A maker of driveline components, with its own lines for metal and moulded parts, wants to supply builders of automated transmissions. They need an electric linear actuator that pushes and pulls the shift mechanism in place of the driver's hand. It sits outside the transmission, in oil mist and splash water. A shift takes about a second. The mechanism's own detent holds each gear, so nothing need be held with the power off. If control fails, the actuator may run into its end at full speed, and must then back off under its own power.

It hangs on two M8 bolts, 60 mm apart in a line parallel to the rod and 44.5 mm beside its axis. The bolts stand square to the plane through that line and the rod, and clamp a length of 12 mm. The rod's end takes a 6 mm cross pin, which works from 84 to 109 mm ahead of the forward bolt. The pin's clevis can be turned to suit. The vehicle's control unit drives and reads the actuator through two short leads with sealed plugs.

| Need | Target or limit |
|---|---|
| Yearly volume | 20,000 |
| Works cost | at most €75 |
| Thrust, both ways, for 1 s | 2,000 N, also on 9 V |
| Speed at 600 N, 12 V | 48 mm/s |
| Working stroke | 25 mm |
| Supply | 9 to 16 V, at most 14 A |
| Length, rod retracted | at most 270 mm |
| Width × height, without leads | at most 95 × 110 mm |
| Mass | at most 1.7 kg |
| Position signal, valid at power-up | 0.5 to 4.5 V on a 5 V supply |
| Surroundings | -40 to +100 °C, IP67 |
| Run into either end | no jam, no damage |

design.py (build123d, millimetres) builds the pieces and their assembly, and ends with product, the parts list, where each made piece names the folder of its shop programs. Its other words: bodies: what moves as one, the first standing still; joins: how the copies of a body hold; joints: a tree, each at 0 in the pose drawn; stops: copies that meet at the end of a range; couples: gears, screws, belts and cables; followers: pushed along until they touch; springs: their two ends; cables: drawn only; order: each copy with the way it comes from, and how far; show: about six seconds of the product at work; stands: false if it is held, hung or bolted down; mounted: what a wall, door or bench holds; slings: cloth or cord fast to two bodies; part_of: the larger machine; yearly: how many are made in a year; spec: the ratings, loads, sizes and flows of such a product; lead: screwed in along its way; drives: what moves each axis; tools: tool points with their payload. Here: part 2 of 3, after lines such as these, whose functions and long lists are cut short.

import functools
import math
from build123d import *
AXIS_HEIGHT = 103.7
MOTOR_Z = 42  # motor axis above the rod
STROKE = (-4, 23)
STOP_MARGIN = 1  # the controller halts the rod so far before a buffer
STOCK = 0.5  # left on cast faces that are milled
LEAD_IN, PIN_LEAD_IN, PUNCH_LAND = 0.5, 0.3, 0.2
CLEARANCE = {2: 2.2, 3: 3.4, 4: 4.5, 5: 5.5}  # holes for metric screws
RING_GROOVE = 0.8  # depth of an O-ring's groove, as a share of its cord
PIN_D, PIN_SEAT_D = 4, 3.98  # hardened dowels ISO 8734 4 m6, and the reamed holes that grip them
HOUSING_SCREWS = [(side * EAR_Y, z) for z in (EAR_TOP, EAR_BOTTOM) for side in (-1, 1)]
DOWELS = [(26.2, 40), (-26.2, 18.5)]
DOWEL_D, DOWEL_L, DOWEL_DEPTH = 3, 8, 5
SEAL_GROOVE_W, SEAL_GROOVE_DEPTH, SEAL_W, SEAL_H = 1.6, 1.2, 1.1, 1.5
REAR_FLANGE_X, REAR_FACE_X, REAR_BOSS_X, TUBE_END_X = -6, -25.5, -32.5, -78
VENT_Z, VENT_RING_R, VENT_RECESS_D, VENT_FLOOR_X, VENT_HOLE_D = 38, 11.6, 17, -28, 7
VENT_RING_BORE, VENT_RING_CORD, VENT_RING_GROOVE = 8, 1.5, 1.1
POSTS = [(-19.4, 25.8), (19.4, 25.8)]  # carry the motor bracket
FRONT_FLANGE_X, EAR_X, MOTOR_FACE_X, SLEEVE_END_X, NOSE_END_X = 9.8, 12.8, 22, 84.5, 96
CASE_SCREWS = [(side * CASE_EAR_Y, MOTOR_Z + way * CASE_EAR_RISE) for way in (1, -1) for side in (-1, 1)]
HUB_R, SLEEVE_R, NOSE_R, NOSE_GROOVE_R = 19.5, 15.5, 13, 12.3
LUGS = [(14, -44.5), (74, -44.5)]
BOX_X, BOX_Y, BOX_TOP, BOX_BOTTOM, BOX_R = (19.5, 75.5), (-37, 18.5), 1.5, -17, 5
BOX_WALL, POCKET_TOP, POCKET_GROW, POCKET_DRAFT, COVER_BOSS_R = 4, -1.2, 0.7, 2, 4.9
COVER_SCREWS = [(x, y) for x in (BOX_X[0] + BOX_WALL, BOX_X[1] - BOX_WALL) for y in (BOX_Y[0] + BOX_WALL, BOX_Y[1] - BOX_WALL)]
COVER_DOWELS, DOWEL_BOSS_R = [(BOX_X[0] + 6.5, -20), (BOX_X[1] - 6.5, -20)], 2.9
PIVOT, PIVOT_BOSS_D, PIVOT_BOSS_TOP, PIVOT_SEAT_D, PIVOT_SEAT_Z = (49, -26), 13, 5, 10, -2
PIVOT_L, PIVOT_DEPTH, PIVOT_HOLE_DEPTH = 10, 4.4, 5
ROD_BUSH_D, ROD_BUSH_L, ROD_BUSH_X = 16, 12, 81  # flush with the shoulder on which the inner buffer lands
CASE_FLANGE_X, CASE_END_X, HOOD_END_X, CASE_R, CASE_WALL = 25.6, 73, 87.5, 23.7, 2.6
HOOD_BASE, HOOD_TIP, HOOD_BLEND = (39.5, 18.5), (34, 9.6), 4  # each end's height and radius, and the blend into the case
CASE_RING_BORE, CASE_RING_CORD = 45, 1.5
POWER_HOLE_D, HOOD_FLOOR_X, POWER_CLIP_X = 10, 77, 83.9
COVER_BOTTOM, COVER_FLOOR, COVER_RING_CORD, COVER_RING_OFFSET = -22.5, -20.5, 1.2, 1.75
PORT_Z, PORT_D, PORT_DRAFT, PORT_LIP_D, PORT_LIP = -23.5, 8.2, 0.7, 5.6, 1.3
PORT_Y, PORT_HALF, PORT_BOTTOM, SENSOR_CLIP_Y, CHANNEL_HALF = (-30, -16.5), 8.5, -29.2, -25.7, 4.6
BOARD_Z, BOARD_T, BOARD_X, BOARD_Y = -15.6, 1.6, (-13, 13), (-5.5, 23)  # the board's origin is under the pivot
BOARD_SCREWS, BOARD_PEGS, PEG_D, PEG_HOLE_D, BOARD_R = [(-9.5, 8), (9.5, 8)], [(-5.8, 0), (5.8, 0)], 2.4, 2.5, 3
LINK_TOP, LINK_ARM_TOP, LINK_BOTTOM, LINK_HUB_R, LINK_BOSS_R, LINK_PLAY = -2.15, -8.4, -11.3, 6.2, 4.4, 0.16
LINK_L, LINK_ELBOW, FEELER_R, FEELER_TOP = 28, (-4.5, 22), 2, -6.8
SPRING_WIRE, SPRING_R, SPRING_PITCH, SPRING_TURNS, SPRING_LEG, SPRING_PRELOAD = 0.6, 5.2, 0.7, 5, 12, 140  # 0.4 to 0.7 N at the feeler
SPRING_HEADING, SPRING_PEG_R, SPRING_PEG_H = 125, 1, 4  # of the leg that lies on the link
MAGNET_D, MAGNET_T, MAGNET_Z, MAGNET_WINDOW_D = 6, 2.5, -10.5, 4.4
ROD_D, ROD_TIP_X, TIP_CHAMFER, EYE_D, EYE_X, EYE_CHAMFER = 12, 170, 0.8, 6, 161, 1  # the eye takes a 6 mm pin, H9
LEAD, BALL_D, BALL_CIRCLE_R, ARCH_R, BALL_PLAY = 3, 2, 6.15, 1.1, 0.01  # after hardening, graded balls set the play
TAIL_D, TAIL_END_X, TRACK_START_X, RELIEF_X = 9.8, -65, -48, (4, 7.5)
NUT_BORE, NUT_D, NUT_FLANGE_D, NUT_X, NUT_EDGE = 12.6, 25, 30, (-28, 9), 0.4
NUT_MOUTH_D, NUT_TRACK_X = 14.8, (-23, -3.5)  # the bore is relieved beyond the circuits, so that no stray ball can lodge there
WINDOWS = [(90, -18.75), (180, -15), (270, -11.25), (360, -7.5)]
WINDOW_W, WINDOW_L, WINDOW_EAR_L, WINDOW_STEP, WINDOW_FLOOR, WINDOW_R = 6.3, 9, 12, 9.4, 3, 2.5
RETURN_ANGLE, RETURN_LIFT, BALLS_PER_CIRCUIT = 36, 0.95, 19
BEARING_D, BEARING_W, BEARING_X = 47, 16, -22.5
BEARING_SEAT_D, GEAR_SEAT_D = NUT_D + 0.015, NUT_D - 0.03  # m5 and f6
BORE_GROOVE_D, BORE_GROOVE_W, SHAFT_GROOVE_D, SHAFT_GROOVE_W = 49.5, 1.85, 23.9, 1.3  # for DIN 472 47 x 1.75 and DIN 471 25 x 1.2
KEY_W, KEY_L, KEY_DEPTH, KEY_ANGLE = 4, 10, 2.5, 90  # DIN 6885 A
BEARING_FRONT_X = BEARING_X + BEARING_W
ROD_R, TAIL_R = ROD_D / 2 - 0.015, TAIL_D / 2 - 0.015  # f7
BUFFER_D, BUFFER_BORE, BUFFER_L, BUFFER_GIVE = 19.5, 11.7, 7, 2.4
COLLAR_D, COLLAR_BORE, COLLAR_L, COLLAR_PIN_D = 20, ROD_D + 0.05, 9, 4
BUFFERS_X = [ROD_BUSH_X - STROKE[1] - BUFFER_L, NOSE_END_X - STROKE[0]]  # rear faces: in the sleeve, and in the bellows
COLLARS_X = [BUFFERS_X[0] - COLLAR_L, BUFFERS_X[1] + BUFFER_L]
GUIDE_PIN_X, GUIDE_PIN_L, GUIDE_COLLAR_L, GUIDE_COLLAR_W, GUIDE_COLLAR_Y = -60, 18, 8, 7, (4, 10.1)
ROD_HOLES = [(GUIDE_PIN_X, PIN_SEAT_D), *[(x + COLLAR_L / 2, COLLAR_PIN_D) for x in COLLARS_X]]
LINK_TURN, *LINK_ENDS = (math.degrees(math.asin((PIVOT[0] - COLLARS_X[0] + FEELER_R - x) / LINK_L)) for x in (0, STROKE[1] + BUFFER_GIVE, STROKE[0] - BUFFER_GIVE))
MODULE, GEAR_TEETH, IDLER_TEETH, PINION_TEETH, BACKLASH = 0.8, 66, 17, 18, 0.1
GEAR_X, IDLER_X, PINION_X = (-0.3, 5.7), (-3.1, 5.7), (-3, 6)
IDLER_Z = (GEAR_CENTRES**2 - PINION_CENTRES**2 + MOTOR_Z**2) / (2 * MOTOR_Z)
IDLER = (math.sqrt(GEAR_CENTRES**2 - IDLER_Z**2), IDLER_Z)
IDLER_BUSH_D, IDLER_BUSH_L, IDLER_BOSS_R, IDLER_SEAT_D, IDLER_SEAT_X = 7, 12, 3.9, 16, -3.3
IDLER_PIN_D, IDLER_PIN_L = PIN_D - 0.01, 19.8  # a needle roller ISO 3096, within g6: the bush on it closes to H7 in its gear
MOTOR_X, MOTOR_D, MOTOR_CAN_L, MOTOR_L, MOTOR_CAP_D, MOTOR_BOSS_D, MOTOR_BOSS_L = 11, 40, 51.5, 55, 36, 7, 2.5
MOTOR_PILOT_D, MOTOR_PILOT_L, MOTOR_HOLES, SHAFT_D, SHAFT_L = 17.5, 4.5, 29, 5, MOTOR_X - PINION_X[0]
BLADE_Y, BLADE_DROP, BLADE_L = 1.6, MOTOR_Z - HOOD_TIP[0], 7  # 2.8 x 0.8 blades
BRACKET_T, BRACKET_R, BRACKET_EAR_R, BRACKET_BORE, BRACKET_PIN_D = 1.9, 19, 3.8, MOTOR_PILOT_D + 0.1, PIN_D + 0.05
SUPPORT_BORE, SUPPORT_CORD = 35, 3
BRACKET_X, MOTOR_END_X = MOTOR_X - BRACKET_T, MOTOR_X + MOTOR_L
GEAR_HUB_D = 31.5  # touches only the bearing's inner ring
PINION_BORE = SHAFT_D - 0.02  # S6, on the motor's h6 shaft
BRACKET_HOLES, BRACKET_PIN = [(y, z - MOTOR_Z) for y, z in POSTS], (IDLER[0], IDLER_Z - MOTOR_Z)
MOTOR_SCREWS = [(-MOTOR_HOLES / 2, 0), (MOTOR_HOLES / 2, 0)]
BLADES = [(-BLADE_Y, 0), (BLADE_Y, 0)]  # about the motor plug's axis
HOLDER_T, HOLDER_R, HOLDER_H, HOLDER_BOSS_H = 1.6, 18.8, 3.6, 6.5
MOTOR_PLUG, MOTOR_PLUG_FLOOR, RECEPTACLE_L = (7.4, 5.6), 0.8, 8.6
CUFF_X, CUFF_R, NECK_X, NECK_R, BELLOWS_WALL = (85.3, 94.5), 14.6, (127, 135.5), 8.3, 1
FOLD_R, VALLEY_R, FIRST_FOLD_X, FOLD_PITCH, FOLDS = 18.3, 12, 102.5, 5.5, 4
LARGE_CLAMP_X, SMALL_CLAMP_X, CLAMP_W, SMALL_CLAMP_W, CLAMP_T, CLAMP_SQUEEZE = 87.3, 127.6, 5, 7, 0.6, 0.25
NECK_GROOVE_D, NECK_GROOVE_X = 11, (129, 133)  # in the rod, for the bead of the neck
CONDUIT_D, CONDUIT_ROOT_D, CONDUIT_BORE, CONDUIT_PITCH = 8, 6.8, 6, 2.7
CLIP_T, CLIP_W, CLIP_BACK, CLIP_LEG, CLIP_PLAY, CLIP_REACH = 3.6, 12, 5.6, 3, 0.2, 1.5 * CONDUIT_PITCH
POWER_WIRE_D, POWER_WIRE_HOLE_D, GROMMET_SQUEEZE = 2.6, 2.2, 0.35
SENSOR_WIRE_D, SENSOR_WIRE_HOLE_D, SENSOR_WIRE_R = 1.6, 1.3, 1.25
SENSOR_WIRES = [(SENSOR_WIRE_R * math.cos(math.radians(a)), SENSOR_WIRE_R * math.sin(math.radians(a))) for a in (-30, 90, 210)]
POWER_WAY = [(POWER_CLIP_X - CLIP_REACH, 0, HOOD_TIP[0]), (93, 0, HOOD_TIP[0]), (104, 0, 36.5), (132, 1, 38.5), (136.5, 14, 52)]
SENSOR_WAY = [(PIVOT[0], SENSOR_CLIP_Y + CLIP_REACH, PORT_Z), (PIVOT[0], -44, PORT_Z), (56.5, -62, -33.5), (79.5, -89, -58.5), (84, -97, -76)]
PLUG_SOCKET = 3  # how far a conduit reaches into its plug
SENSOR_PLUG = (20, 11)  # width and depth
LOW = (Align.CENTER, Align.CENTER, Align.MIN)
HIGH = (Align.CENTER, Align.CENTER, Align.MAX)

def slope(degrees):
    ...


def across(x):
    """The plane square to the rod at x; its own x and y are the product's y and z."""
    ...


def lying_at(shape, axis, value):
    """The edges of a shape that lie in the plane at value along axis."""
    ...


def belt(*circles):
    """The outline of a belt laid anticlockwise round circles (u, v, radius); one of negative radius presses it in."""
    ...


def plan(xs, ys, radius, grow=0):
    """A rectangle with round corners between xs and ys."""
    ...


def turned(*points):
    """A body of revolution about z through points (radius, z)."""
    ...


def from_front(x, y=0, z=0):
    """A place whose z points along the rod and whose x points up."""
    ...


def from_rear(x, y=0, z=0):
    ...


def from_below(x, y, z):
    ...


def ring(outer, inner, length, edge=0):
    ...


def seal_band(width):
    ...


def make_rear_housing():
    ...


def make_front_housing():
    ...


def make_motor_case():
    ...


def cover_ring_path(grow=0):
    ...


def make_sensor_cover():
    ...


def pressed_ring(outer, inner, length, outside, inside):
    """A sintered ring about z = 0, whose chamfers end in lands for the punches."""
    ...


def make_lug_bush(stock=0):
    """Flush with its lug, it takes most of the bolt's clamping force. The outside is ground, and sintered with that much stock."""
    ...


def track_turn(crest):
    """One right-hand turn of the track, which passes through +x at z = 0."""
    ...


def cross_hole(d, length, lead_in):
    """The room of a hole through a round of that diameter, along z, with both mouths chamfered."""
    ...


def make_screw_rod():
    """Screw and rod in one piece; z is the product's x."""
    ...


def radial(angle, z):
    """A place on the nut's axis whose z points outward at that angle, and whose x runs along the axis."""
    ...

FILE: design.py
def make_ball_nut():
    """Four single-turn circuits; z is the product's x."""
    (rear, front), inner, flange, turn = NUT_X, NUT_BORE / 2, NUT_FLANGE_D / 2, track_turn(NUT_BORE / 2 - 0.3)
    tight, seat, mouth = BEARING_SEAT_D / 2, GEAR_SEAT_D / 2, NUT_MOUTH_D / 2
    with BuildPart() as nut:
        add(turned((mouth + NUT_EDGE, rear), (flange - NUT_EDGE, rear), (flange, rear + NUT_EDGE), (flange, BEARING_X), (tight, BEARING_X),
                   (tight, BEARING_FRONT_X - 0.5), (seat, BEARING_FRONT_X), (seat, GEAR_X[1]),
                   (SHAFT_GROOVE_D / 2, GEAR_X[1]), (SHAFT_GROOVE_D / 2, GEAR_X[1] + SHAFT_GROOVE_W), (seat, GEAR_X[1] + SHAFT_GROOVE_W),
                   (seat, front - LEAD_IN), (seat - LEAD_IN, front), (mouth + NUT_EDGE, front), (mouth, front - NUT_EDGE), (mouth, NUT_TRACK_X[1]),
                   (inner, NUT_TRACK_X[1]), (inner, NUT_TRACK_X[0]), (mouth, NUT_TRACK_X[0]), (mouth, rear + NUT_EDGE)))
        for n in range(math.floor((NUT_TRACK_X[0] - 1.1) / LEAD), math.ceil((NUT_TRACK_X[1] + 1.1) / LEAD)):
            with Locations((0, 0, n * LEAD)):
                add(turn, mode=Mode.SUBTRACT)
        for angle, z in WINDOWS:
            place = Plane(radial(angle, z))
            with BuildSketch(place.offset(WINDOW_FLOOR)):
                RectangleRounded(WINDOW_W, WINDOW_L, WINDOW_R)
            with BuildSketch(place.offset(WINDOW_STEP)):
                RectangleRounded(WINDOW_W, WINDOW_EAR_L, WINDOW_R)
            extrude(amount=10, mode=Mode.SUBTRACT)
        with BuildSketch(Plane(radial(KEY_ANGLE, 0)).offset(NUT_D / 2 - KEY_DEPTH)):
            SlotOverall(KEY_L, KEY_W)
        extrude(amount=KEY_DEPTH + 1, mode=Mode.SUBTRACT)
    return nut.part


def ball_way(angle):
    """A ball's centre, in a deflector's coordinates, at an angle from the deflector's middle.

    Within RETURN_ANGLE of the middle the ball rises over the screw's crest and goes back by one lead."""
    share = min(max((angle + RETURN_ANGLE) / (2 * RETURN_ANGLE), 0), 1)
    back = share**3 * (10 - 15 * share + 6 * share**2)
    radius = BALL_CIRCLE_R + RETURN_LIFT * (1 - (2 * share - 1) ** 2) ** 1.5 * (1 + 0.9 * (2 * share - 1) ** 2)
    return Vector(LEAD * (0.5 + angle / 360 - back), -radius * math.sin(math.radians(angle)), radius * math.cos(math.radians(angle)))


def circuit():
    """The centres of one circuit's balls, evenly spaced along their way."""
    way = [ball_way(a / 4 - RETURN_ANGLE) for a in range(4 * 360)]
    run = [0]
    for a, b in zip(way, way[1:] + way[:1]):
        run.append(run[-1] + (b - a).length)
    return [next(p for p, s in zip(way, run) if s >= run[-1] * k / BALLS_PER_CIRCUIT) for k in range(BALLS_PER_CIRCUIT)]


def make_deflector():
    """Its z points outward through the window, from the nut's axis. The channel is open toward the screw."""
    room, play = BALL_D / 2 + 0.1, 0.1
    sections = []
    for angle in range(-48, 49, 6):
        centre = ball_way(angle)
        near = [(p, math.sqrt(room**2 - p.Y**2)) for p in (ball_way(angle + k) - centre for k in range(-20, 21)) if abs(p.Y) < room]
        wide, high = max(abs(p.X) + r for p, r in near), max(p.Z + r for p, r in near)  # all that the passing balls sweep here
        with BuildSketch() as section:
            with BuildLine():
                EllipticalCenterArc((0, 0), wide, high, start_angle=0, arc_size=180)
                Polyline((-wide, 0), (-wide - 0.08, -3), (wide + 0.08, -3), (wide, 0))
            make_face()
        sections.append(Plane(centre, x_dir=(1, 0, 0), z_dir=(0, -1, 0)) * section.sketch)
    with BuildPart() as deflector:
        with BuildSketch(Plane.XY.offset(WINDOW_STEP + 0.02)):
            RectangleRounded(WINDOW_W - play, WINDOW_L - play, WINDOW_R)
        extrude(amount=-6, taper=0.5)
        with BuildSketch(Plane.XY.offset(WINDOW_STEP + 0.02)):
            RectangleRounded(WINDOW_W - play, WINDOW_EAR_L - 2 * play, WINDOW_R)
        extrude(amount=3.5, taper=0.5)
        Cylinder(NUT_D / 2 - 0.06, 2 * WINDOW_W, rotation=(0, 90, 0), mode=Mode.INTERSECT)
        Cylinder(NUT_BORE / 2, 2 * WINDOW_W, rotation=(0, 90, 0), mode=Mode.SUBTRACT)
        loft(sections, mode=Mode.SUBTRACT)
        with Locations((WINDOW_W / 2, WINDOW_L / 2, 0), (-WINDOW_W / 2, -WINDOW_L / 2, 0)):  # the channel's thin ends are trimmed
            Box(3.4, 3, NUT_BORE / 2 + 0.4, align=LOW, mode=Mode.SUBTRACT)
        with BuildSketch(Plane.XY.offset(NUT_D / 2)):  # cored from outside
            RectangleRounded(WINDOW_W - 3, WINDOW_L - 2.5, 1)
        extrude(amount=-2.6, taper=2, mode=Mode.SUBTRACT)
    return deflector.part


def make_ball():
    with BuildPart() as ball:
        Sphere(BALL_D / 2)
    return ball.part


def collar_blank():
    with BuildPart() as blank:
        with Locations((0, 0, COLLAR_L / 2)):
            add(pressed_ring(COLLAR_D, COLLAR_BORE, COLLAR_L, 0.15, 0.15))
    return blank.part


def make_stop_collar():
    with BuildPart() as collar:
        add(collar_blank())
        with Locations(Location((0, 0, COLLAR_L / 2), (90, 0, 0))):
            add(cross_hole(COLLAR_PIN_D, COLLAR_D, 0), mode=Mode.SUBTRACT)
    return collar.part


def make_buffer():
    """Grips the rod beside its collar and lands on the housing. Neither turns, so the stop can't wedge the screw."""
    outer, inner, draft = BUFFER_D / 2, BUFFER_BORE / 2, BUFFER_L * slope(0.6)
    with BuildPart() as buffer:
        add(turned((inner + draft, 0), (outer, 0), (outer - draft, BUFFER_L), (inner, BUFFER_L)))
        fillet(lying_at(buffer, Axis.Z, BUFFER_L), 0.5)
    return buffer.part


def make_guide_collar():
    """A flat-sided cap, pressed on the end of the guide pin; z runs out from the rod's axis, and its saddle lies on the rod's tail."""
    foot, top = GUIDE_COLLAR_Y
    with BuildPart() as collar:
        with BuildSketch(Plane.XY.offset(top)):
            RectangleRounded(GUIDE_COLLAR_L, GUIDE_COLLAR_W, 1.5)
        extrude(amount=foot - top, taper=0.6)
        Cylinder(TAIL_D / 2, 2 * GUIDE_COLLAR_L, rotation=(0, 90, 0), mode=Mode.SUBTRACT)
        Cylinder(PIN_D / 2 - 0.02, GUIDE_PIN_L / 2 + 0.1, align=LOW, mode=Mode.SUBTRACT)
    return collar.part


# ================================================================ gears and motor
def teeth(count):
    """An involute spur outline of 20 degrees, with a tooth on +x."""
    pitch, pressure = MODULE * count / 2, math.radians(20)
    base, tip, root = pitch * math.cos(pressure), pitch + MODULE, pitch - 1.25 * MODULE
    involute = lambda angle: math.tan(angle) - angle
    half = lambda r: (math.pi * MODULE / 2 - BACKLASH / 2) / (2 * pitch) + involute(pressure) - involute(math.acos(min(base / r, 1)))
    at = lambda r, angle: (r * math.cos(angle), r * math.sin(angle))
    foot, step = max(root + 0.38 * MODULE, base), 2 * math.pi / count
    radii = [foot + (tip - foot) * (k / 5) ** 1.5 for k in range(6)]
    with BuildLine() as tooth:
        Spline([at(r, -half(r)) for r in radii])
        ThreePointArc(at(tip, -half(tip)), at(tip, 0), at(tip, half(tip)))
        Spline([at(r, half(r)) for r in reversed(radii)])
        ThreePointArc(at(foot, half(foot)), at(root, step / 2), at(foot, step - half(foot)))
    with BuildSketch() as outline:
        add(Face(Wire([edge.rotate(Axis.Z, 360 * k / count) for k in range(count) for edge in tooth.edges()])))
    return outline.sketch


def gear_bore(stock=0):
    with BuildSketch() as section:
        Circle(NUT_D / 2 - stock)
        with Locations(Location((0, 0, 0), KEY_ANGLE)):
            RectangleRounded(NUT_D / 2 + KEY_W - KEY_DEPTH + 0.25, KEY_W + 0.15, 0.15, align=(Align.MIN, Align.CENTER))
    return section.sketch


def make_driven_gear(stock=0):
    """z is the product's x. The bore and both ends are ground, and sintered with that much stock."""
    with BuildPart() as gear:
        extrude(Plane.XY.offset(GEAR_X[0]) * teeth(GEAR_TEETH), GEAR_X[1] + stock - GEAR_X[0], dir=(0, 0, 1))
        with Locations((0, 0, BEARING_FRONT_X - stock)):
            Cylinder(GEAR_HUB_D / 2, GEAR_X[0] - BEARING_FRONT_X + stock, align=LOW)
        fillet(lying_at(gear, Axis.Z, GEAR_X[0]).sort_by_distance((0, 0, GEAR_X[0]))[0], 0.8)
        extrude(gear_bore(stock), 10, both=True, mode=Mode.SUBTRACT)
        with Locations((0, 0, BEARING_FRONT_X - stock)):
            Cone(NUT_D / 2 + 0.4 + stock, NUT_D / 2 + 0.1, 0.3 + stock, align=LOW, mode=Mode.SUBTRACT)
    return gear.part


def plain_gear(count, xs, hole, stock):
    """Its bore is ground, and sintered with that much stock; the front mouth leads in."""
    land = hole / 2 + PUNCH_LAND / 2
    with BuildPart() as gear:
        extrude(Plane.XY.offset(xs[0]) * teeth(count), xs[1] - xs[0], dir=(0, 0, 1))
        Hole(hole / 2 - stock, 20)
        with Locations((0, 0, xs[1])):
            Cone(land, land + PIN_LEAD_IN, PIN_LEAD_IN, align=HIGH, mode=Mode.SUBTRACT)
    return gear.part


def make_pinion(stock=0):
    """Pressed on until it is flush with the shaft's tip."""
    return plain_gear(PINION_TEETH, PINION_X, PINION_BORE, stock)


def make_idler_gear(stock=0):
    """It bridges the gap that the small pinion leaves. Its bush is pressed in flush with the rear face, and ends at the bracket."""
    return plain_gear(IDLER_TEETH, IDLER_X, IDLER_BUSH_D, stock)


def meshed(count, turn, way, next_count):
    """The turn of a gear that lies toward way (y, z) from one of count teeth and that turn, so that its teeth fall into the gaps."""
    toward = math.degrees(math.atan2(-way[0], way[1]))
    return toward + 180 - (180 - (toward - turn) * count) / next_count


def bracket_outline():
    with BuildSketch() as outline:
        Circle(BRACKET_R)
        for u, v in BRACKET_HOLES:
            add(belt((u, v, BRACKET_EAR_R), (u / 2, -7, BRACKET_EAR_R + 0.3)))
        fillet([p for p in outline.vertices() if abs(math.hypot(p.X, p.Y) - BRACKET_R) < 0.01 and p.Y < -1], 1.5)
    return outline.sketch


def make_motor_bracket():
    with BuildPart() as bracket:
        extrude(bracket_outline(), BRACKET_T, dir=(0, 0, 1))
        Hole(BRACKET_BORE / 2)
        with Locations(*MOTOR_SCREWS):
            Hole(CLEARANCE[4] / 2)
        with Locations(*BRACKET_HOLES):
            Hole(CLEARANCE[3] / 2)
        with Locations(BRACKET_PIN):  # takes the idler's pin, which sets the pinion's centre distance
            Hole(BRACKET_PIN_D / 2)
    return bracket.part


def make_motor():
    """Its face lies on z = 0, and the can toward +z."""
    with BuildPart() as motor:
        Cylinder(MOTOR_D / 2, MOTOR_CAN_L, align=LOW)
        fillet(lying_at(motor, Axis.Z, 0), 1)
        Cylinder(MOTOR_CAP_D / 2, MOTOR_L, align=LOW)
        Cylinder(MOTOR_BOSS_D / 2, MOTOR_L + MOTOR_BOSS_L, align=LOW)  # rear bearing
        Cylinder(MOTOR_PILOT_D / 2, MOTOR_PILOT_L, align=HIGH)
        with Locations(*[(u, -BLADE_DROP, MOTOR_L) for u, _ in BLADES]):
            Box(0.8, 2.8, BLADE_L, align=LOW)
        with Locations(*MOTOR_SCREWS):
            Cylinder(2, 6, align=LOW, mode=Mode.SUBTRACT)
        Hole(SHAFT_D / 2 + 0.02)
    return motor.part


def make_motor_shaft():
    """Its rear end stands out of the motor, where an anvil backs it while the pinion is pressed on."""
    with BuildPart() as shaft:
        with Locations((0, 0, -SHAFT_L)):
            Cylinder(SHAFT_D / 2, SHAFT_L + MOTOR_L + MOTOR_BOSS_L + 0.5, align=LOW)
        chamfer(shaft.edges().filter_by(GeomType.CIRCLE), 0.4)
    return shaft.part


def motor_plug_outline(grow=0):
    """A rib underneath keys it, so that the poles can't be swapped."""
    wide, high = MOTOR_PLUG
    with BuildSketch() as outline:
        RectangleRounded(wide + 2 * grow, high + 2 * grow, 1.2 + grow)
        with Locations((0, -high / 2)):
            RectangleRounded(2 + 2 * grow, 2 + 2 * grow, 0.4 + grow)
        fillet([v for v in outline.vertices() if abs(v.X) < 2 and abs(v.Y + high / 2 + grow) < 0.01], 0.5 - grow / 2)
    return outline.sketch


def make_terminal_holder():
    """Lies on the motor's end, and makes a keyed socket round the two blades."""
    with BuildPart() as holder:
        Cone(HOLDER_R, HOLDER_R - HOLDER_H * slope(1.5), HOLDER_H, align=LOW)
        with Locations((0, 0, HOLDER_T)):
            Cone(HOLDER_R - HOLDER_T - 0.15, HOLDER_R - HOLDER_T, HOLDER_H, align=LOW, mode=Mode.SUBTRACT)
        with BuildSketch(Plane.XY.offset(HOLDER_T)):
            with Locations((0, -BLADE_DROP - 0.5)):
                RectangleRounded(MOTOR_PLUG[0] + 3.2, MOTOR_PLUG[1] + 4.2, 2)
        extrude(amount=HOLDER_BOSS_H, taper=1)
        fillet(lying_at(holder, Axis.Z, HOLDER_T), 0.5)
        levels = ((0, 0.1), (HOLDER_BOSS_H - 1, 0.2), (HOLDER_BOSS_H, 0.7))  # height and play: the mouth leads the plug in
        loft([Location((0, -BLADE_DROP, HOLDER_T + z)) * motor_plug_outline(play) for z, play in levels], ruled=True, mode=Mode.SUBTRACT)
        with Locations(*[(u, -BLADE_DROP) for u, _ in BLADES]):
            Box(1.1, 3.1, HOLDER_T, align=LOW, mode=Mode.SUBTRACT)
        Cone(MOTOR_BOSS_D / 2 + 0.1, MOTOR_BOSS_D / 2 + 0.25, 3 * HOLDER_H, align=LOW, mode=Mode.SUBTRACT)
    return holder.part


def make_motor_plug():
    """The inner end of the power lead, small enough to pass through the hood; its mouth lies on z = 0."""
    with BuildPart() as plug:
        extrude(motor_plug_outline(), MOTOR_PLUG_FLOOR + RECEPTACLE_L, dir=(0, 0, 1))
        with Locations(*BLADES):
            Box(1.1, 3.1, MOTOR_PLUG_FLOOR, align=LOW, mode=Mode.SUBTRACT)
            with Locations((0, 0, MOTOR_PLUG_FLOOR)):
                Box(2.2, 3.8, RECEPTACLE_L, align=LOW, mode=Mode.SUBTRACT)
    return plug.part


def make_receptacle():
    with BuildPart() as receptacle:
        Box(2.2, 3.8, 6.4, align=LOW)
        Cylinder(1.05, RECEPTACLE_L, align=LOW)  # the crimp
        Box(0.76, 2.8, BLADE_L - HOLDER_T, align=LOW, mode=Mode.SUBTRACT)
    return receptacle.part


# ================================================================ position sensor
def polar(radius, degrees, z=0):
    return Vector(radius * math.cos(math.radians(degrees)), radius * math.sin(math.radians(degrees)), z)


def make_sensor_link():
    """A cranked arm, moulded round the magnet. The origin is on the pivot, at the rod's level.

    A spring keeps its feeler on the flat face of the inner stop collar, so that neither play nor the rod's roll is read as stroke."""
    peg = polar(SPRING_R + SPRING_WIRE / 2 + SPRING_PEG_R, SPRING_HEADING - 90, LINK_ARM_TOP) + polar(SPRING_LEG - 2, SPRING_HEADING)
    with BuildSketch() as arm:
        add([belt((0, 0, LINK_HUB_R), (*LINK_ELBOW, FEELER_R)), belt((*LINK_ELBOW, FEELER_R), (0, LINK_L, FEELER_R))])
        fillet(arm.vertices().sort_by_distance((LINK_ELBOW[0] + FEELER_R, LINK_ELBOW[1], 0))[0], 3)
    with BuildPart() as link:
        extrude(Plane.XY.offset(LINK_BOTTOM) * arm.sketch, LINK_ARM_TOP - LINK_BOTTOM, dir=(0, 0, 1))
        with Locations((0, 0, LINK_ARM_TOP)):
            Cone(LINK_BOSS_R, LINK_BOSS_R - 0.2, LINK_TOP - LINK_ARM_TOP, align=LOW)
        fillet(lying_at(link, Axis.Z, LINK_ARM_TOP).sort_by_distance((0, 0, LINK_ARM_TOP))[0], 0.6)
        with Locations((0, LINK_L, LINK_ARM_TOP)):
            Cone(FEELER_R - 0.01, FEELER_R - 0.04, FEELER_TOP - LINK_ARM_TOP, align=LOW)
        with Locations(peg):  # for the spring's leg
            Cone(SPRING_PEG_R, SPRING_PEG_R - 0.05, SPRING_PEG_H, align=LOW)
        with Locations((0, 0, MAGNET_Z)):
            Cone((PIN_D + LINK_PLAY) / 2 - 0.03, (PIN_D + LINK_PLAY) / 2 + 0.05, LINK_TOP - MAGNET_Z, align=LOW, mode=Mode.SUBTRACT)
            Cylinder(MAGNET_WINDOW_D / 2, MAGNET_Z - LINK_BOTTOM, align=HIGH, mode=Mode.SUBTRACT)
            Cylinder(MAGNET_D / 2, MAGNET_T, align=LOW, mode=Mode.SUBTRACT)
    return link.part


def spring_path():
    """About the pivot: from the peg of the link, up round its boss, to the near wall of the box."""
    heading, low = SPRING_HEADING + LINK_TURN, LINK_ARM_TOP + SPRING_WIRE / 2 + 0.4
    high = low + SPRING_PITCH * (SPRING_TURNS + heading / 360)
    wall = PIVOT[1] - BOX_Y[0] - BOX_WALL + POCKET_GROW - (high - BOX_BOTTOM + STOCK) * slope(POCKET_DRAFT) - SPRING_WIRE / 2
    lean = math.degrees(math.asin(wall / math.hypot(SPRING_R, SPRING_LEG)) - math.atan2(SPRING_R, SPRING_LEG))
    coil = Helix(SPRING_PITCH, SPRING_PITCH * (SPRING_TURNS + (heading - lean) / 360), SPRING_R, lefthand=True, mode=Mode.PRIVATE).moved(Location((0, 0, low), heading - 90))
    return Wire([Edge.make_line(coil @ 0 - (coil % 0) * SPRING_LEG, coil @ 0), *coil.edges(), Edge.make_line(coil @ 1, coil @ 1 + (coil % 1) * SPRING_LEG)])


SPRING_PATH = spring_path()


def make_link_spring():
    """As fitted, wound up by SPRING_PRELOAD degrees."""
    with BuildPart() as spring:
        with BuildSketch(Plane(SPRING_PATH @ 0, z_dir=SPRING_PATH % 0)):
            Circle(SPRING_WIRE / 2)
        sweep(path=SPRING_PATH)
    return spring.part


def make_magnet():
    with BuildPart() as magnet:
        Cylinder(MAGNET_D / 2, MAGNET_T, align=LOW)
    return magnet.part


def make_sensor_board():
    """The angle chip lies at the origin, under the magnet."""
    with BuildPart() as board:
        extrude(plan(BOARD_X, BOARD_Y, BOARD_R), BOARD_T)
        with Locations(*BOARD_SCREWS):
            Hole(CLEARANCE[2] / 2)
        with Locations(*BOARD_PEGS):
            Hole(PEG_HOLE_D / 2)
    return board.part


# ================================================================ seals
def make_housing_seal():
    """Drawn at its free height, 0.3 proud of its groove."""
    with BuildPart() as seal:
        extrude(seal_band(SEAL_W), SEAL_H, dir=(0, 0, 1))
        fillet(lying_at(seal, Axis.Z, 0) + lying_at(seal, Axis.Z, SEAL_H), 0.35)
    return seal.part


def o_ring(inside, cord):
    with BuildPart() as seal:
        Torus((inside + cord) / 2, cord / 2)
    return seal.part


def make_cover_ring():
    """An O-ring as it lies in the cover's groove."""
    with BuildPart() as seal:
        path = cover_ring_path().wire()
        with BuildSketch(Plane(path @ 0, z_dir=path % 0)):
            Circle(COVER_RING_CORD / 2)
        sweep(path=path)
    return seal.part


def bellows_section(inset):
    """All that lies inside the bellows' outer face, less inset; u runs along the rod and v is the radius."""
    crests = [FIRST_FOLD_X + k * FOLD_PITCH for k in range(FOLDS + 1)]
    crest, valley = 1.9 - inset, 0.6 + inset
    cuff, neck = (NOSE_R, ROD_R - 0.15) if inset else (CUFF_R, NECK_R)
    lean = math.radians(3.5)
    with BuildSketch() as section:
        with BuildLine():
            start = Vector(crests[0], FOLD_R - 1.9 + crest)
            Polyline((CUFF_X[0], 0), (CUFF_X[0], cuff), (CUFF_X[1] + 1.8 * inset - 0.6 * (1 - inset), cuff), (CUFF_X[1] + 3 + 0.6 * inset, FOLD_R - 0.9 - inset), start)
            for x in crests:
                leave = Vector(x + crest * math.cos(lean), FOLD_R - 1.9 + crest * math.sin(lean))
                RadiusArc(start, leave, crest) if x == crests[0] else ThreePointArc(start, (x, FOLD_R - 1.9 + crest), leave)
                if x == crests[-1]:
                    break
                middle = x + FOLD_PITCH / 2
                down, up = [Vector(middle + side * valley * math.cos(lean), VALLEY_R + 0.6 - valley * math.sin(lean)) for side in (-1, 1)]
                start = Vector(x + FOLD_PITCH - crest * math.cos(lean), leave.Y)
                Line(leave, down)
                ThreePointArc(down, (middle, VALLEY_R + 0.6 - valley), up)
                Line(up, start)
            Polyline(leave, (NECK_X[0] - inset, neck), (NECK_X[1], neck), (NECK_X[1], 0), (CUFF_X[0], 0))
        make_face()
    return section.sketch


def bellows_wall():
    """Beads in cuff and neck lie in the grooves of nose and rod."""
    with BuildSketch() as wall:
        add(bellows_section(0))
        add(bellows_section(BELLOWS_WALL), mode=Mode.SUBTRACT)
        with Locations((LARGE_CLAMP_X, NOSE_GROOVE_R - 0.1)):
            Rectangle(CLAMP_W, 1, align=(Align.MIN, Align.MIN))
        with Locations((NECK_GROOVE_X[0] + 0.1, NECK_GROOVE_D / 2 - 0.1)):
            Rectangle(NECK_GROOVE_X[1] - NECK_GROOVE_X[0] - 0.2, 1, align=(Align.MIN, Align.MIN))
        with Locations((NECK_X[1], NECK_R - 0.5)):  # a lip keeps the small clamp on
            Rectangle(NECK_X[1] - SMALL_CLAMP_X - SMALL_CLAMP_W - 0.05, 0.85, align=(Align.MAX, Align.MIN))
    return wall.sketch


def make_bellows():
    """Moulded as drawn, along x. Its folds open as the rod extends, and keep 0.7 mm between them at the retracted stop."""
    with BuildPart() as bellows:
        revolve(bellows_wall(), Axis.X)
    return bellows.part


def ear_clamp(radius, width, ear_w, ear_h):
    """A stepless band, its ear on +x, as crimped."""
    with BuildPart() as clamp:
        with BuildSketch():
            Circle(radius + CLAMP_T)
            with Locations((radius + ear_h / 2, 0)):
                RectangleRounded(ear_h + 1, ear_w, 1)
                RectangleRounded(ear_h + 1 - 2 * CLAMP_T, ear_w - 2 * CLAMP_T, 0.4, mode=Mode.SUBTRACT)
            Circle(radius, mode=Mode.SUBTRACT)
        extrude(amount=width)
    return clamp.part


def make_power_grommet():
    """A plug for the hood's bore, between the motor plug at z = 0 and the clip. It seals on the two wires, and cups the conduit's end."""
    outer, cup = POWER_HOLE_D / 2 + GROMMET_SQUEEZE + 0.1, CONDUIT_D / 2
    floor, end = POWER_WAY[0][0] - HOOD_FLOOR_X, POWER_CLIP_X - CLIP_T / 2 - HOOD_FLOOR_X
    with BuildPart() as grommet:
        add(turned((0, 0), (outer - 0.8, 0), (outer, 0.8), (outer, floor), (POWER_HOLE_D / 2, floor + 0.8), (POWER_HOLE_D / 2, end), (cup, end), (cup, floor), (0, floor)))
        with Locations(*[(0, u) for u, _ in BLADES]):
            Hole(POWER_WIRE_HOLE_D / 2)
    return grommet.part

def make_sensor_grommet():
    """A plug for the cover's port, between its lip at z = 0 and the conduit's end. It seals on the three wires."""
    outer, end = PORT_D / 2 + GROMMET_SQUEEZE, PORT_Y[1] - PORT_LIP - SENSOR_WAY[0][1]
    with BuildPart() as grommet:
        add(turned((0, 0), (outer - 0.7, 0), (outer, 0.7), (outer, end), (0, end)))
        with Locations(*SENSOR_WIRES):
            Hole(SENSOR_WIRE_HOLE_D / 2)
    return grommet.part


def make_conduit_clip():
    """A stiff fork about the conduit's axis z, its back toward +x. Two teeth snap round the conduit between its ribs."""
    root, tooth = CONDUIT_ROOT_D / 2, CLIP_T - CONDUIT_PITCH
    with BuildPart() as clip:
        with Locations((-CLIP_LEG, 0)):
            Box(CLIP_LEG + CLIP_BACK, CLIP_W, CLIP_T, align=(Align.MIN, Align.CENTER, Align.CENTER))
        with BuildSketch():
            Circle(root + 0.02)
            Polygon((0, root - 0.3), (-2, root - 0.3), (-CLIP_LEG, root + 0.2), (-CLIP_LEG, -root - 0.2), (-2, 0.3 - root), (0, 0.3 - root), align=None)
        extrude(amount=CLIP_T, both=True, mode=Mode.SUBTRACT)
        with BuildSketch():
            with Locations((-CLIP_LEG / 2, 0)):
                SlotCenterToCenter(CLIP_LEG, CONDUIT_D + 0.2)
        extrude(amount=CLIP_T / 2 - tooth, both=True, mode=Mode.SUBTRACT)
    return clip.part


def make_vent():
    """A membrane vent whose barbed stem snaps into its hole; its cap rests on z = 0, over an O-ring."""
    stem, wall, cap = VENT_HOLE_D / 2 - 0.03, REAR_FACE_X - VENT_FLOOR_X, VENT_RECESS_D / 2 - 0.9
    with BuildPart() as vent:
        add(turned((0, 3.7), (1.2, 3.7), (1.5, 4), (cap - 0.5, 4), (cap, 3.5), (cap, 0), (stem, 0), (stem, -wall - 0.15), (stem + 0.45, -wall - 0.15), (stem - 0.5, -wall - 2.6),
                   (stem - 1.1, -wall - 2.6), (stem - 1.1, 1.9), (cap - 1.2, 1.9), (cap - 1.2, 2.9), (0, 2.9)))
        add(ring(VENT_RING_BORE + 2 * VENT_RING_CORD + 0.6, VENT_RING_BORE - 0.4, VENT_RING_GROOVE), mode=Mode.SUBTRACT)
        with Locations((0, 0, -0.6)):
            Box(1, 3 * stem, 6, align=HIGH, mode=Mode.SUBTRACT)
        with Locations((0, 0, 2)):
            Box(3 * cap, 2, 0.8, align=LOW, mode=Mode.SUBTRACT)  # the air's ways in
    return vent.part


# ================================================================ leads
def lead_path(points, radius):
    with BuildLine() as path:
        FilletPolyline(*points, radius=radius)
    return path.wire()


def conduit(path):
    start = Plane(path @ 0, z_dir=path % 0)
    ribs = [(k + 0.5) * CONDUIT_PITCH / path.length for k in range(int(path.length / CONDUIT_PITCH))]
    with BuildPart() as tube:
        with BuildSketch(start):
            Circle(CONDUIT_ROOT_D / 2)
            Circle(CONDUIT_BORE / 2, mode=Mode.SUBTRACT)
        sweep(path=path)
        rib = turned((CONDUIT_BORE / 2 + 0.1, -0.9), (CONDUIT_D / 2 - 0.25, -0.75), (CONDUIT_D / 2, -0.45), (CONDUIT_D / 2, 0.45), (CONDUIT_D / 2 - 0.25, 0.75), (CONDUIT_BORE / 2 + 0.1, 0.9))
        with Locations(*[Location(Plane(path @ t, z_dir=path % t)) for t in ribs]):
            add(rib)
    return tube.part


POWER_PATH, SENSOR_PATH = lead_path(POWER_WAY, 13), lead_path(SENSOR_WAY, 12)


def make_power_plug():
    """A sealed two-pole plug; the lead enters at z = 0 and the mouth is toward +z."""
    with BuildPart() as plug:
        with BuildSketch(Plane.XY.offset(-PLUG_SOCKET)):
            RectangleRounded(11.5, 10.5, 3)
        extrude(amount=10)
        with BuildSketch(Plane.XY.offset(7)):
            with Locations((-1.5, 0)):
                RectangleRounded(11.5, 9.5, 3.5)
        extrude(amount=11, taper=6)
        fillet(lying_at(plug, Axis.Z, 18), 1.5)
        with Locations((-1.5, -5.3, 6)):  # latch and its guards
            Box(3.4, 2.4, 14)
            with Locations((-3.4, 0.3, -1), (3.4, 0.3, -1)):
                Box(1.1, 2.4, 11)
        with Locations((-7.6, 0, 3)):  # the clip for its bracket
            Box(4, 6, 17)
            with Locations((-0.2, 0, -8)):
                Box(5.4, 7, 2)
            with Locations((-2, 0, 1), (-2, 0, 6)):
                Box(2, 7, 1.5)
        Cylinder(CONDUIT_D / 2 - 0.03, PLUG_SOCKET, align=HIGH, mode=Mode.SUBTRACT)
        with Locations((-3.2, 0, 18), (0.2, 0, 18)):
            Box(1.6, 3.2, 8, align=HIGH, mode=Mode.SUBTRACT)
    return plug.part


def make_sensor_plug():
    """A sealed three-pole plug; the lead enters at z = 0 and the mouth is toward +z."""
    wide, deep = SENSOR_PLUG
    with BuildPart() as plug:
        with BuildSketch(Plane.XY.offset(-1)):
            RectangleRounded(wide, deep, 3.5)
        extrude(amount=11)
        with BuildSketch(Plane.XY.offset(10)):
            RectangleRounded(wide + 0.5, deep + 2, 3.5)
        extrude(amount=17, taper=3)
        fillet(lying_at(plug, Axis.Z, 27), 0.8)
        with Locations((-5.5, deep / 2, 13), (1, deep / 2, 13)):  # guards of the latch
            Box(1.3, 4.4, 24)
        with Locations((-2.25, deep / 2 + 0.5, 17)):
            Box(3.6, 3, 13)
            with Locations((0, 0.5, -6.5)):
                Box(5.4, 3, 1.6)
        with Locations((wide / 2 + 0.6, 0, 15)):  # key
            Box(3, 5, 13)
        with BuildSketch(Plane.XY.offset(-1)):
            RectangleRounded(wide - 2, deep - 1.4, 2.8)
        extrude(amount=3, mode=Mode.SUBTRACT)
        with BuildSketch(Plane.XY.offset(27)):
            RectangleRounded(wide - 4.5, deep - 3, 2.5)
            RectangleRounded(wide - 7.5, deep - 6, 1, mode=Mode.SUBTRACT)
            with GridLocations(4, 1, 3, 1):
                Rectangle(2, 2)
        extrude(amount=-9, mode=Mode.SUBTRACT)
    return plug.part


def make_sensor_plug_holder():
    """The plug's rear holder, which keeps the wire seals in."""
    wide, deep = SENSOR_PLUG
    with BuildPart() as holder:
        with BuildSketch(Plane.XY.offset(-PLUG_SOCKET + 0.6)):
            RectangleRounded(wide - 2, deep - 1.4, 2.8)
        extrude(amount=PLUG_SOCKET + 1.4)
        with BuildSketch(Plane.XY.offset(-PLUG_SOCKET + 0.6)):
            with Locations((-6.8, 0), (6.8, 0)):
                RectangleRounded(3, deep - 4.5, 1)
        extrude(amount=2, mode=Mode.SUBTRACT)
        Cylinder(CONDUIT_D / 2 - 0.03, PLUG_SOCKET, align=HIGH, mode=Mode.SUBTRACT)
        Hole(CONDUIT_BORE / 2)
    return holder.part


# ================================================================ standard parts
def cap_screw(d, length, head, high, key):
    """ISO 4762."""
    with BuildPart() as screw:
        add(turned((0, high), (head / 2 - 0.08 * d, high), (head / 2, 0.9 * high), (head / 2, 0), (d / 2, 0), (d / 2, 0.12 * d - length), (0.38 * d, -length), (0, -length)))
        with BuildSketch(Plane.XY.offset(high)):
            RegularPolygon(key / 2, 6, major_radius=False)
        extrude(amount=-0.55 * high, mode=Mode.SUBTRACT)
    return screw.part


def round_screw(d, length, head, high, key=None):
    """ISO 7380 with a hexagon socket, or ISO 7045 with a cross recess."""
    with BuildPart() as screw:
        Cylinder(head / 2, high, align=LOW)
        fillet(lying_at(screw, Axis.Z, high), (0.85 if key else 0.55) * high)
        add(turned((0, 0), (d / 2, 0), (d / 2, 0.12 * d - length), (0.38 * d, -length), (0, -length)))
        with BuildSketch(Plane.XY.offset(high)):
            if key:
                RegularPolygon(key / 2, 6, major_radius=False)
            else:
                Rectangle(d, d / 4)
                Rectangle(d / 4, d)
        extrude(amount=-0.55 * high, mode=Mode.SUBTRACT)
    return screw.part


def pin(d, length):
    with BuildPart() as dowel:
        Cylinder(d / 2, length, align=LOW)
        chamfer(dowel.edges().filter_by(GeomType.CIRCLE), 0.1 * d)
    return dowel.part


def outer_ring(d, inside, shield, width):
    """A bearing's outer ring, with the rows of balls and their cages as one band that stands back from the faces."""
    return turned((shield / 2, 0.4), (inside / 2, 0.4), (inside / 2, 0), (d / 2 - 0.3, 0), (d / 2, 0.3), (d / 2, width - 0.3), (d / 2 - 0.3, width),
                  (inside / 2, width), (inside / 2, width - 0.4), (shield / 2, width - 0.4))


def make_shaft_circlip():
    """DIN 471 25 x 1.2."""
    inner, lug, band, gap, wide = SHAFT_GROOVE_D / 2, 4.4, 3, 4.2, 4
    across_gap = gap / 2 + wide / 2
    with BuildPart() as circlip:
        with BuildSketch() as flat:
            with Locations((0, 0.2 * band)):
                Circle(inner + 0.8 * band)
            with Locations((-across_gap, -0.6 * inner), (across_gap, -0.6 * inner)):
                Rectangle(wide, inner + lug, align=(Align.CENTER, Align.MAX))
            Circle(inner + lug, mode=Mode.INTERSECT)
            Circle(inner, mode=Mode.SUBTRACT)
            Rectangle(gap, inner + 2 * lug, align=(Align.CENTER, Align.MAX), mode=Mode.SUBTRACT)
            fillet(flat.vertices(), 0.15 * band)
            down = math.sqrt((inner + lug - 2) ** 2 - across_gap**2)
            with Locations((-across_gap, -down), (across_gap, -down)):
                Circle(1, mode=Mode.SUBTRACT)
        extrude(amount=1.2)
    return circlip.part


def make_bore_circlip():
    """DIN 472 47 x 1.75."""
    outer, lug, band, hole, gap = BORE_GROOVE_D / 2, 6.4, 4.4, 2.5, 7.3
    reach, across_gap = outer - lug + hole, gap / 2 + hole
    turn = math.asin(across_gap / reach)
    with BuildPart() as circlip:
        with BuildSketch() as flat:
            Circle(outer + band)
            with Locations((0, -0.2 * band)):
                Circle(outer - 0.8 * band, mode=Mode.SUBTRACT)
            with Locations(Location((0, 0, 0), (0, 0, math.degrees(turn)))):
                with Locations((-gap / 4, -outer)):
                    Rectangle(2 * hole + gap / 2, 2 * lug)
            mirror(about=Plane.YZ)
            Circle(outer, mode=Mode.INTERSECT)
            Rectangle(gap, 2 * outer, align=(Align.CENTER, Align.MAX), mode=Mode.SUBTRACT)
            fillet(flat.vertices(), 0.2 * band)
            with Locations(*[(side * across_gap, -reach * math.cos(turn)) for side in (-1, 1)]):
                Circle(hole / 2, mode=Mode.SUBTRACT)
        extrude(amount=1.75)
    return circlip.part


def make_key():
    with BuildPart() as key:
        with BuildSketch():
            SlotOverall(KEY_L, KEY_W)
        extrude(amount=KEY_W)
        chamfer(lying_at(key, Axis.Z, 0) + lying_at(key, Axis.Z, KEY_W), 0.2)
    return key.part


# ================================================================ assembly
LIFT = Location((0, 0, AXIS_HEIGHT))


def along(x, y=0, z=0):
    return LIFT * from_front(x, y, z)


def upright(x):
    """On the motor's axis, with x across the product and y up."""
    return LIFT * Location(Plane((x, 0, MOTOR_Z), x_dir=(0, 1, 0), z_dir=(1, 0, 0)))


def sideways(x, y):
    """On the rod's level, with z toward the side that y lies on."""
    return LIFT * Location(Plane((x, y, 0), x_dir=(1, 0, 0), z_dir=(0, math.copysign(1, y), 0)))


def plug_place(path, wide_way):
    way = path % 1
    return LIFT * Location(Plane(path @ 1, x_dir=Vector(wide_way) - way * way.dot(Vector(wide_way)), z_dir=way))


POWER_PLUG_AT, SENSOR_PLUG_AT = plug_place(POWER_PATH, (1, -0.3, 0)), plug_place(SENSOR_PATH, (1, 0, 0.2))
BALL_PLACES = [(along(0) * radial(angle, x) * Location(centre)).position for angle, x in WINDOWS for centre in circuit()]
IDLER_TURN = meshed(GEAR_TEETH, 0, IDLER, IDLER_TEETH)
PINION_TURN = meshed(IDLER_TEETH, IDLER_TURN, (-IDLER[0], MOTOR_Z - IDLER_Z), PINION_TEETH)
MOTOR_PLUG_AT = upright(MOTOR_END_X + HOLDER_T) * Location((0, -BLADE_DROP))

if __name__ == "__main__":
    ball, deflector, guide_collar, lug_bush, receptacle = make_ball(), make_deflector(), make_guide_collar(), make_lug_bush(), make_receptacle()
    stop_collar, buffer, clip = make_stop_collar(), make_buffer(), make_conduit_clip()
    housing_screw, case_screw, small_screw = cap_screw(5, 14, 8.5, 5, 4), cap_screw(3, 8, 5.5, 3, 2.5), cap_screw(3, 10, 5.5, 3, 2.5)
    motor_screw, board_screw = round_screw(4, 6, 7.6, 2.2, 2.5), round_screw(2, 5, 4, 1.6)
    dowel, cross_pin = pin(DOWEL_D, DOWEL_L), pin(COLLAR_PIN_D, COLLAR_D)
    assembly = Compound(children=[
        LIFT * make_front_housing(),  # Front housing-1
        LIFT * make_rear_housing(),  # Rear housing-1
        LIFT * make_motor_case(),  # Motor case-1
        LIFT * make_sensor_cover(),  # Sensor cover-1
        *[LIFT * Location((x, y, 0)) * lug_bush for x, y in LUGS],  # Lug bush
        along(ROD_BUSH_X) * ring(ROD_BUSH_D, ROD_D, ROD_BUSH_L, 0.6),  # Rod bush-1
        *[along(DOWEL_DEPTH - DOWEL_L, y, z) * dowel for y, z in DOWELS],  # Dowel
        *[LIFT * Location((x, y, BOX_BOTTOM + DOWEL_DEPTH - DOWEL_L)) * dowel for x, y in COVER_DOWELS],  # Cover dowel
        *[LIFT * from_rear(REAR_FLANGE_X, y, z) * housing_screw for y, z in HOUSING_SCREWS],  # Housing screw
        *[along(CASE_FLANGE_X, y, z) * case_screw for y, z in CASE_SCREWS],  # Case screw
        *[LIFT * from_below(x, y, COVER_BOTTOM) * small_screw for x, y in COVER_SCREWS],  # Cover screw
        LIFT * Location(across(-SEAL_GROOVE_DEPTH)) * make_housing_seal(),  # Housing seal-1
        along(MOTOR_FACE_X + RING_GROOVE * CASE_RING_CORD / 2, 0, MOTOR_Z) * o_ring(CASE_RING_BORE, CASE_RING_CORD),  # Case O-ring-1
        LIFT * Location((0, 0, BOX_BOTTOM - RING_GROOVE * COVER_RING_CORD / 2)) * make_cover_ring(),  # Cover O-ring-1
        LIFT * from_rear(VENT_FLOOR_X, 0, VENT_Z) * make_vent(),  # Vent-1
        along(VENT_FLOOR_X - VENT_RING_GROOVE / 2, 0, VENT_Z) * o_ring(VENT_RING_BORE, VENT_RING_CORD),  # Vent O-ring-1
        along(0) * make_screw_rod(),  # Screw rod-1
        along(0) * make_ball_nut(),  # Ball nut-1
        *[along(0) * radial(angle, x) * deflector for angle, x in WINDOWS],  # Deflector
        *[Location(place) * ball for place in BALL_PLACES],  # Ball
        along(BEARING_X) * ring(31.5, NUT_D, BEARING_W, 0.3),  # Main bearing inner ring-1
        along(BEARING_X) * outer_ring(BEARING_D, 40.5, 31.6, BEARING_W),  # Main bearing outer ring-1
        along(BEARING_FRONT_X + 0.05) * make_bore_circlip(),  # Bore circlip-1
        along(0) * radial(KEY_ANGLE, 0) * Location((0, 0, NUT_D / 2 - KEY_DEPTH)) * make_key(),  # Key-1
        along(0) * make_driven_gear(),  # Driven gear-1
        along(GEAR_X[1] + 0.05) * make_shaft_circlip(),  # Shaft circlip-1
        *[along(x) * stop_collar for x in COLLARS_X],  # Stop collar
        *[along(x) * buffer for x in BUFFERS_X],  # Buffer
        *[sideways(x, COLLAR_D / 2) * Location((0, 0, -COLLAR_D)) * cross_pin for x, _ in ROD_HOLES[1:]],  # Collar pin
        sideways(GUIDE_PIN_X, GUIDE_PIN_L / 2) * Location((0, 0, -GUIDE_PIN_L)) * pin(PIN_D, GUIDE_PIN_L),  # Guide pin-1
        *[sideways(GUIDE_PIN_X, side) * Location((0, 0, -1)) * guide_collar for side in (-1, 1)],  # Guide collar
        along(MOTOR_X - 0.2 - IDLER_PIN_L, *IDLER) * pin(IDLER_PIN_D, IDLER_PIN_L),  # Idler pin-1
        along(0, *IDLER) * Rot(0, 0, IDLER_TURN) * make_idler_gear(),  # Idler gear-1
        along(IDLER_X[0], *IDLER) * ring(IDLER_BUSH_D + 0.03, PIN_D + 0.03, IDLER_BUSH_L, 0.3),  # Idler bush-1
        upright(MOTOR_X) * make_motor(),  # Motor-1
        upright(MOTOR_X) * make_motor_shaft(),  # Motor shaft-1
        upright(BRACKET_X) * make_motor_bracket(),  # Motor bracket-1
        *[LIFT * from_rear(BRACKET_X, y, MOTOR_Z) * motor_screw for y, _ in MOTOR_SCREWS],  # Motor screw
        *[along(MOTOR_X, y, z) * small_screw for y, z in POSTS],  # Bracket screw
        along(0, 0, MOTOR_Z) * Rot(0, 0, PINION_TURN) * make_pinion(),  # Pinion-1
        along(MOTOR_X + MOTOR_CAN_L + 1.75, 0, MOTOR_Z) * o_ring(SUPPORT_BORE, SUPPORT_CORD),  # Motor support ring-1
        upright(MOTOR_END_X) * make_terminal_holder(),  # Terminal holder-1
        MOTOR_PLUG_AT * make_motor_plug(),  # Motor plug-1
        *[MOTOR_PLUG_AT * Location((*blade, MOTOR_PLUG_FLOOR)) * receptacle for blade in BLADES],  # Receptacle
        LIFT * Location((*PIVOT, PIVOT_SEAT_Z + PIVOT_DEPTH - PIVOT_L)) * pin(PIN_D, PIVOT_L),  # Link pivot-1
        LIFT * Location(PIVOT, LINK_TURN) * make_sensor_link(),  # Sensor link-1
        LIFT * Location(PIVOT) * make_link_spring(),  # Link spring-1
        LIFT * Location((*PIVOT, MAGNET_Z)) * make_magnet(),  # Magnet-1
        LIFT * Location((*PIVOT, BOARD_Z)) * make_sensor_board(),  # Sensor board-1
        *[LIFT * Location((PIVOT[0] + u, PIVOT[1] + v, BOARD_Z + BOARD_T)) * board_screw for u, v in BOARD_SCREWS],  # Board screw
        LIFT * make_bellows(),  # Bellows-1
        along(LARGE_CLAMP_X) * Rot(0, 0, 12) * ear_clamp(CUFF_R - CLAMP_SQUEEZE, CLAMP_W, 10, 3.4),  # Large clamp-1
        along(SMALL_CLAMP_X) * Rot(0, 0, 160) * ear_clamp(NECK_R - CLAMP_SQUEEZE, SMALL_CLAMP_W, 7, 3),  # Small clamp-1
        along(HOOD_FLOOR_X, 0, HOOD_TIP[0]) * make_power_grommet(),  # Power grommet-1
        LIFT * Location((PIVOT[0], PORT_Y[1] - PORT_LIP, PORT_Z), (90, 0, 0)) * make_sensor_grommet(),  # Sensor grommet-1
        along(POWER_CLIP_X, 0, HOOD_TIP[0]) * Rot(0, 0, -90) * clip,  # Conduit clip-1
        LIFT * Location(Plane((PIVOT[0], SENSOR_CLIP_Y, PORT_Z), x_dir=(0, 0, -1), z_dir=(0, -1, 0))) * clip,  # Conduit clip-2
        LIFT * conduit(POWER_PATH),  # Power conduit-1
        LIFT * conduit(SENSOR_PATH),  # Sensor conduit-1
        POWER_PLUG_AT * make_power_plug(),  # Power plug-1
        SENSOR_PLUG_AT * make_sensor_plug(),  # Sensor plug-1
        SENSOR_PLUG_AT * make_sensor_plug_holder(),  # Sensor plug holder-1
    ])


# ================================================================ product
def at(x, y=0, z=0):
    return [x, y, z + AXIS_HEIGHT]


def copies(name, count):
    return [f"{name}-{k + 1}" for k in range(count)]


def made(material, finish, name, **more):
    return {name: {"folder": name.lower().replace(" ", "_"), "material": material, "finish": finish, **more}}


def thread(male, d, pitch, start, end):
    return {"male": male, "d": d, "pitch": pitch, "from": list(start), "to": list(end)}


def wire(d, finish, inside, path, side, up):
    """A wire that passes the points inside, then runs through a conduit, so far to the side of and above its middle."""
    points, steps = [["frame", at(*p), list(way)] for p, way in inside], round(path.length / 4)
    for k in range(steps + 1):
        way = path % (k / steps)
        sideward = way.cross(Vector(0, 0, 1)).normalized()
        points.append(["frame", at(*(path @ (k / steps) + sideward * side + sideward.cross(way) * up)), list(way)])
    return {"d": d, "finish": finish, "through": points}


def power_wire(way, finish):
    crimp = (MOTOR_END_X + HOLDER_T + MOTOR_PLUG_FLOOR + RECEPTACLE_L, way * BLADE_Y, HOOD_TIP[0])
    return wire(POWER_WIRE_D, finish, [(crimp, (1, 0, 0))], POWER_PATH, -way * BLADE_Y, 0)


def sensor_wire(pad, side, up, finish):
    x, y, z = PIVOT[0] + pad[0], PIVOT[1] + pad[1], PORT_Z + up
    inside = [((x, y, BOARD_Z), (0, 0, -1)), ((PIVOT[0] + pad[0] / 2 - side / 2, y - 5, z), (0, -1, 0)), ((PIVOT[0] - side, PORT_Y[1] + 1, z), (0, -1, 0))]
    return wire(SENSOR_WIRE_D, finish, inside, SENSOR_PATH, side, up)


def ball_step(k, place):
    """Each ball comes along the bore and is pushed out into its track, where grease holds it."""
    inward = Vector(0, -place.Y, AXIS_HEIGHT - place.Z)
    return {"put": [f"Ball-{k + 1}"], "path": [list(inward), [NUT_X[1] + 3 - place.X, 0, 0]]}


def put(names, way, travel):
    return {"put": [names] if isinstance(names, str) else names, "from": list(way), "travel": travel}


FRONT, REAR, UP, DOWN, NEAR, FAR = (1, 0, 0), (-1, 0, 0), (0, 0, 1), (0, 0, -1), (0, -1, 0), (0, 1, 0)
BALLS = copies("Ball", len(BALL_PLACES))
EXTENDED, RETRACTED = STROKE[1] - STOP_MARGIN, STROKE[0] + STOP_MARGIN
HARD_PIN = {"material": "hardened steel, 60 HRC", "finish": "ground steel"}
MOTOR_PLUG_NAME = "keyed plug, 2 poles, 30 A, with latched crimp receptacles for 2.8 x 0.8 blades and 2 mm2 wire"
MOTOR = "brushed DC motor 40 x 62, ball bearings, through shaft, rare-earth magnets, 12 V, 4000 rpm, 0.8 N m and 29 A at stall, 80 W"
MAIN_BEARING = "double-row angular contact ball bearing 3005, 25 x 47 x 16, 15 kN"
SENSOR_PLUG_NAME = "sealed keyed automotive plug, 3 poles, 5 A, with rear holder"
BUSH_OIL = "with synthetic oil for -40 to 150 C"
CAST = "blasted aluminium"

product = {
    "name": "Linear electric actuator, 2,000 N",
    "yearly": 20000,
    "part_of": "automated transmission",
    "stands": False,
    "mounted": copies("Lug bush", len(LUGS)),
    "pieces": {
        **made("aluminium A380", CAST, "Front housing"),
        **made("aluminium A380", CAST, "Rear housing"),
        **made("aluminium A380", "#333437 paint", "Motor case"),
        **made("aluminium A380", CAST, "Sensor cover"),
        **made("sintered steel", "zinc steel", "Lug bush"),
        **made("case-hardening steel 16MnCr5", "blackened steel", "Screw rod"),
        **made("case-hardening steel 16MnCr5", "steel", "Ball nut"),
        **made("case-hardening steel 16MnCr5", "steel", "Deflector"),
        **made("sintered steel", "steel", "Driven gear"),
        **made("sintered steel", "steel", "Pinion"),
        **made("sintered steel", "steel", "Idler gear"),
        **made("sintered steel", "steel", "Stop collar"),
        **made("TPE", "black plastic", "Buffer"),  # a polyester elastomer of 55 Shore D, about 2.5 kN/mm
        **made("PA6-GF30", "black plastic", "Guide collar"),
        **made("steel DC01", "black paint", "Motor bracket"),
        **made("PBT-GF30", "black plastic", "Terminal holder"),
        **made("PBT-GF30", "black plastic", "Sensor link"),
        **made("stainless spring steel 301", "stainless steel", "Link spring"),
        **made("FR4", "green", "Sensor board"),
        **made("rubber NBR", "black rubber", "Bellows"),
        **made("rubber NBR", "black rubber", "Housing seal"),
        **made("rubber NBR", "black rubber", "Power grommet"),
        **made("rubber NBR", "black rubber", "Sensor grommet"),
        "Motor": {"bought": MOTOR, "material": "steel", "finish": "zinc steel", "grams": 330,
                  "threads": [thread(False, 4, 0.7, (u, v, 0), (u, v, 6)) for u, v in MOTOR_SCREWS]},
        "Motor shaft": {"bought": MOTOR, "material": "steel", "finish": "steel", "grams": 10},
        "Ball": {"bought": "BALL 2"},
        "Main bearing inner ring": {"bought": MAIN_BEARING, "material": "bearing steel", "finish": "steel", "grams": 35},
        "Main bearing outer ring": {"bought": MAIN_BEARING, "material": "bearing steel", "finish": "steel", "grams": 75},
        "Idler bush": {"bought": f"sintered bronze bush 4 x 7 x 12, {BUSH_OIL}", "material": "sintered bronze SINT-A50, oil-soaked", "finish": "bronze", "grams": 2.1},
        "Rod bush": {"bought": f"sintered bronze bush 12 x 16 x 12, {BUSH_OIL}", "material": "sintered bronze SINT-A50, oil-soaked", "finish": "bronze", "grams": 7},
        "Bore circlip": {"bought": "bore circlip DIN 472 47 x 1.75, groove 49.5 x 1.85", "material": "spring steel", "finish": "blackened spring steel", "grams": 6.5},
        "Shaft circlip": {"bought": "shaft circlip DIN 471 25 x 1.2, groove 23.9 x 1.3", "material": "spring steel", "finish": "blackened spring steel", "grams": 1.9},
        "Key": {"bought": "parallel key DIN6885 A 4 x 4 x 10, steel C45", "material": "steel C45", "finish": "bright steel", "grams": 1.15},
        "Dowel": {"bought": "ISO2338 3x8"},
        "Cover dowel": {"bought": "ISO2338 3x8"},
        "Collar pin": {"bought": "grooved pin ISO 8740 4 x 20, full-length parallel grooves", "material": "steel", "finish": "bright steel", "grams": 1.95},
        "Guide pin": {"bought": "hardened dowel pin 4 m6 x 18, steel, ISO 8734", **HARD_PIN, "grams": 1.8},
        "Idler pin": {"bought": "hardened needle roller 4 x 19.8, steel, ISO 3096, gauge -8/-10 um", **HARD_PIN, "grams": 2},
        "Link pivot": {"bought": "hardened dowel pin 4 m6 x 10, steel, ISO 8734", **HARD_PIN, "grams": 1},
        "Magnet": {"bought": "sensor magnet 6 x 2.5, Sm2Co17 for 350 C, magnetised across its diameter", "material": "samarium cobalt", "finish": "steel", "grams": 0.6},
        # Every screw has a locking patch on its thread (DIN 267-27), which the names leave out
        "Housing screw": {"bought": "ISO4762 M5x14", "finish": "zinc steel"},
        "Case screw": {"bought": "ISO4762 M3x8", "finish": "zinc steel"},
        "Cover screw": {"bought": "ISO4762 M3x10", "finish": "zinc steel"},
        "Bracket screw": {"bought": "ISO4762 M3x10", "finish": "zinc steel"},
        "Motor screw": {"bought": "ISO7380 M4x6"},
        "Board screw": {"bought": "ISO7045 M2x5"},
        "Case O-ring": {"bought": "ORING 45x1.5"},
        "Cover O-ring": {"bought": "O-ring 58 x 1.2, NBR 70", "material": "rubber NBR", "finish": "black rubber"},
        "Motor support ring": {"bought": "ORING 35x3"},
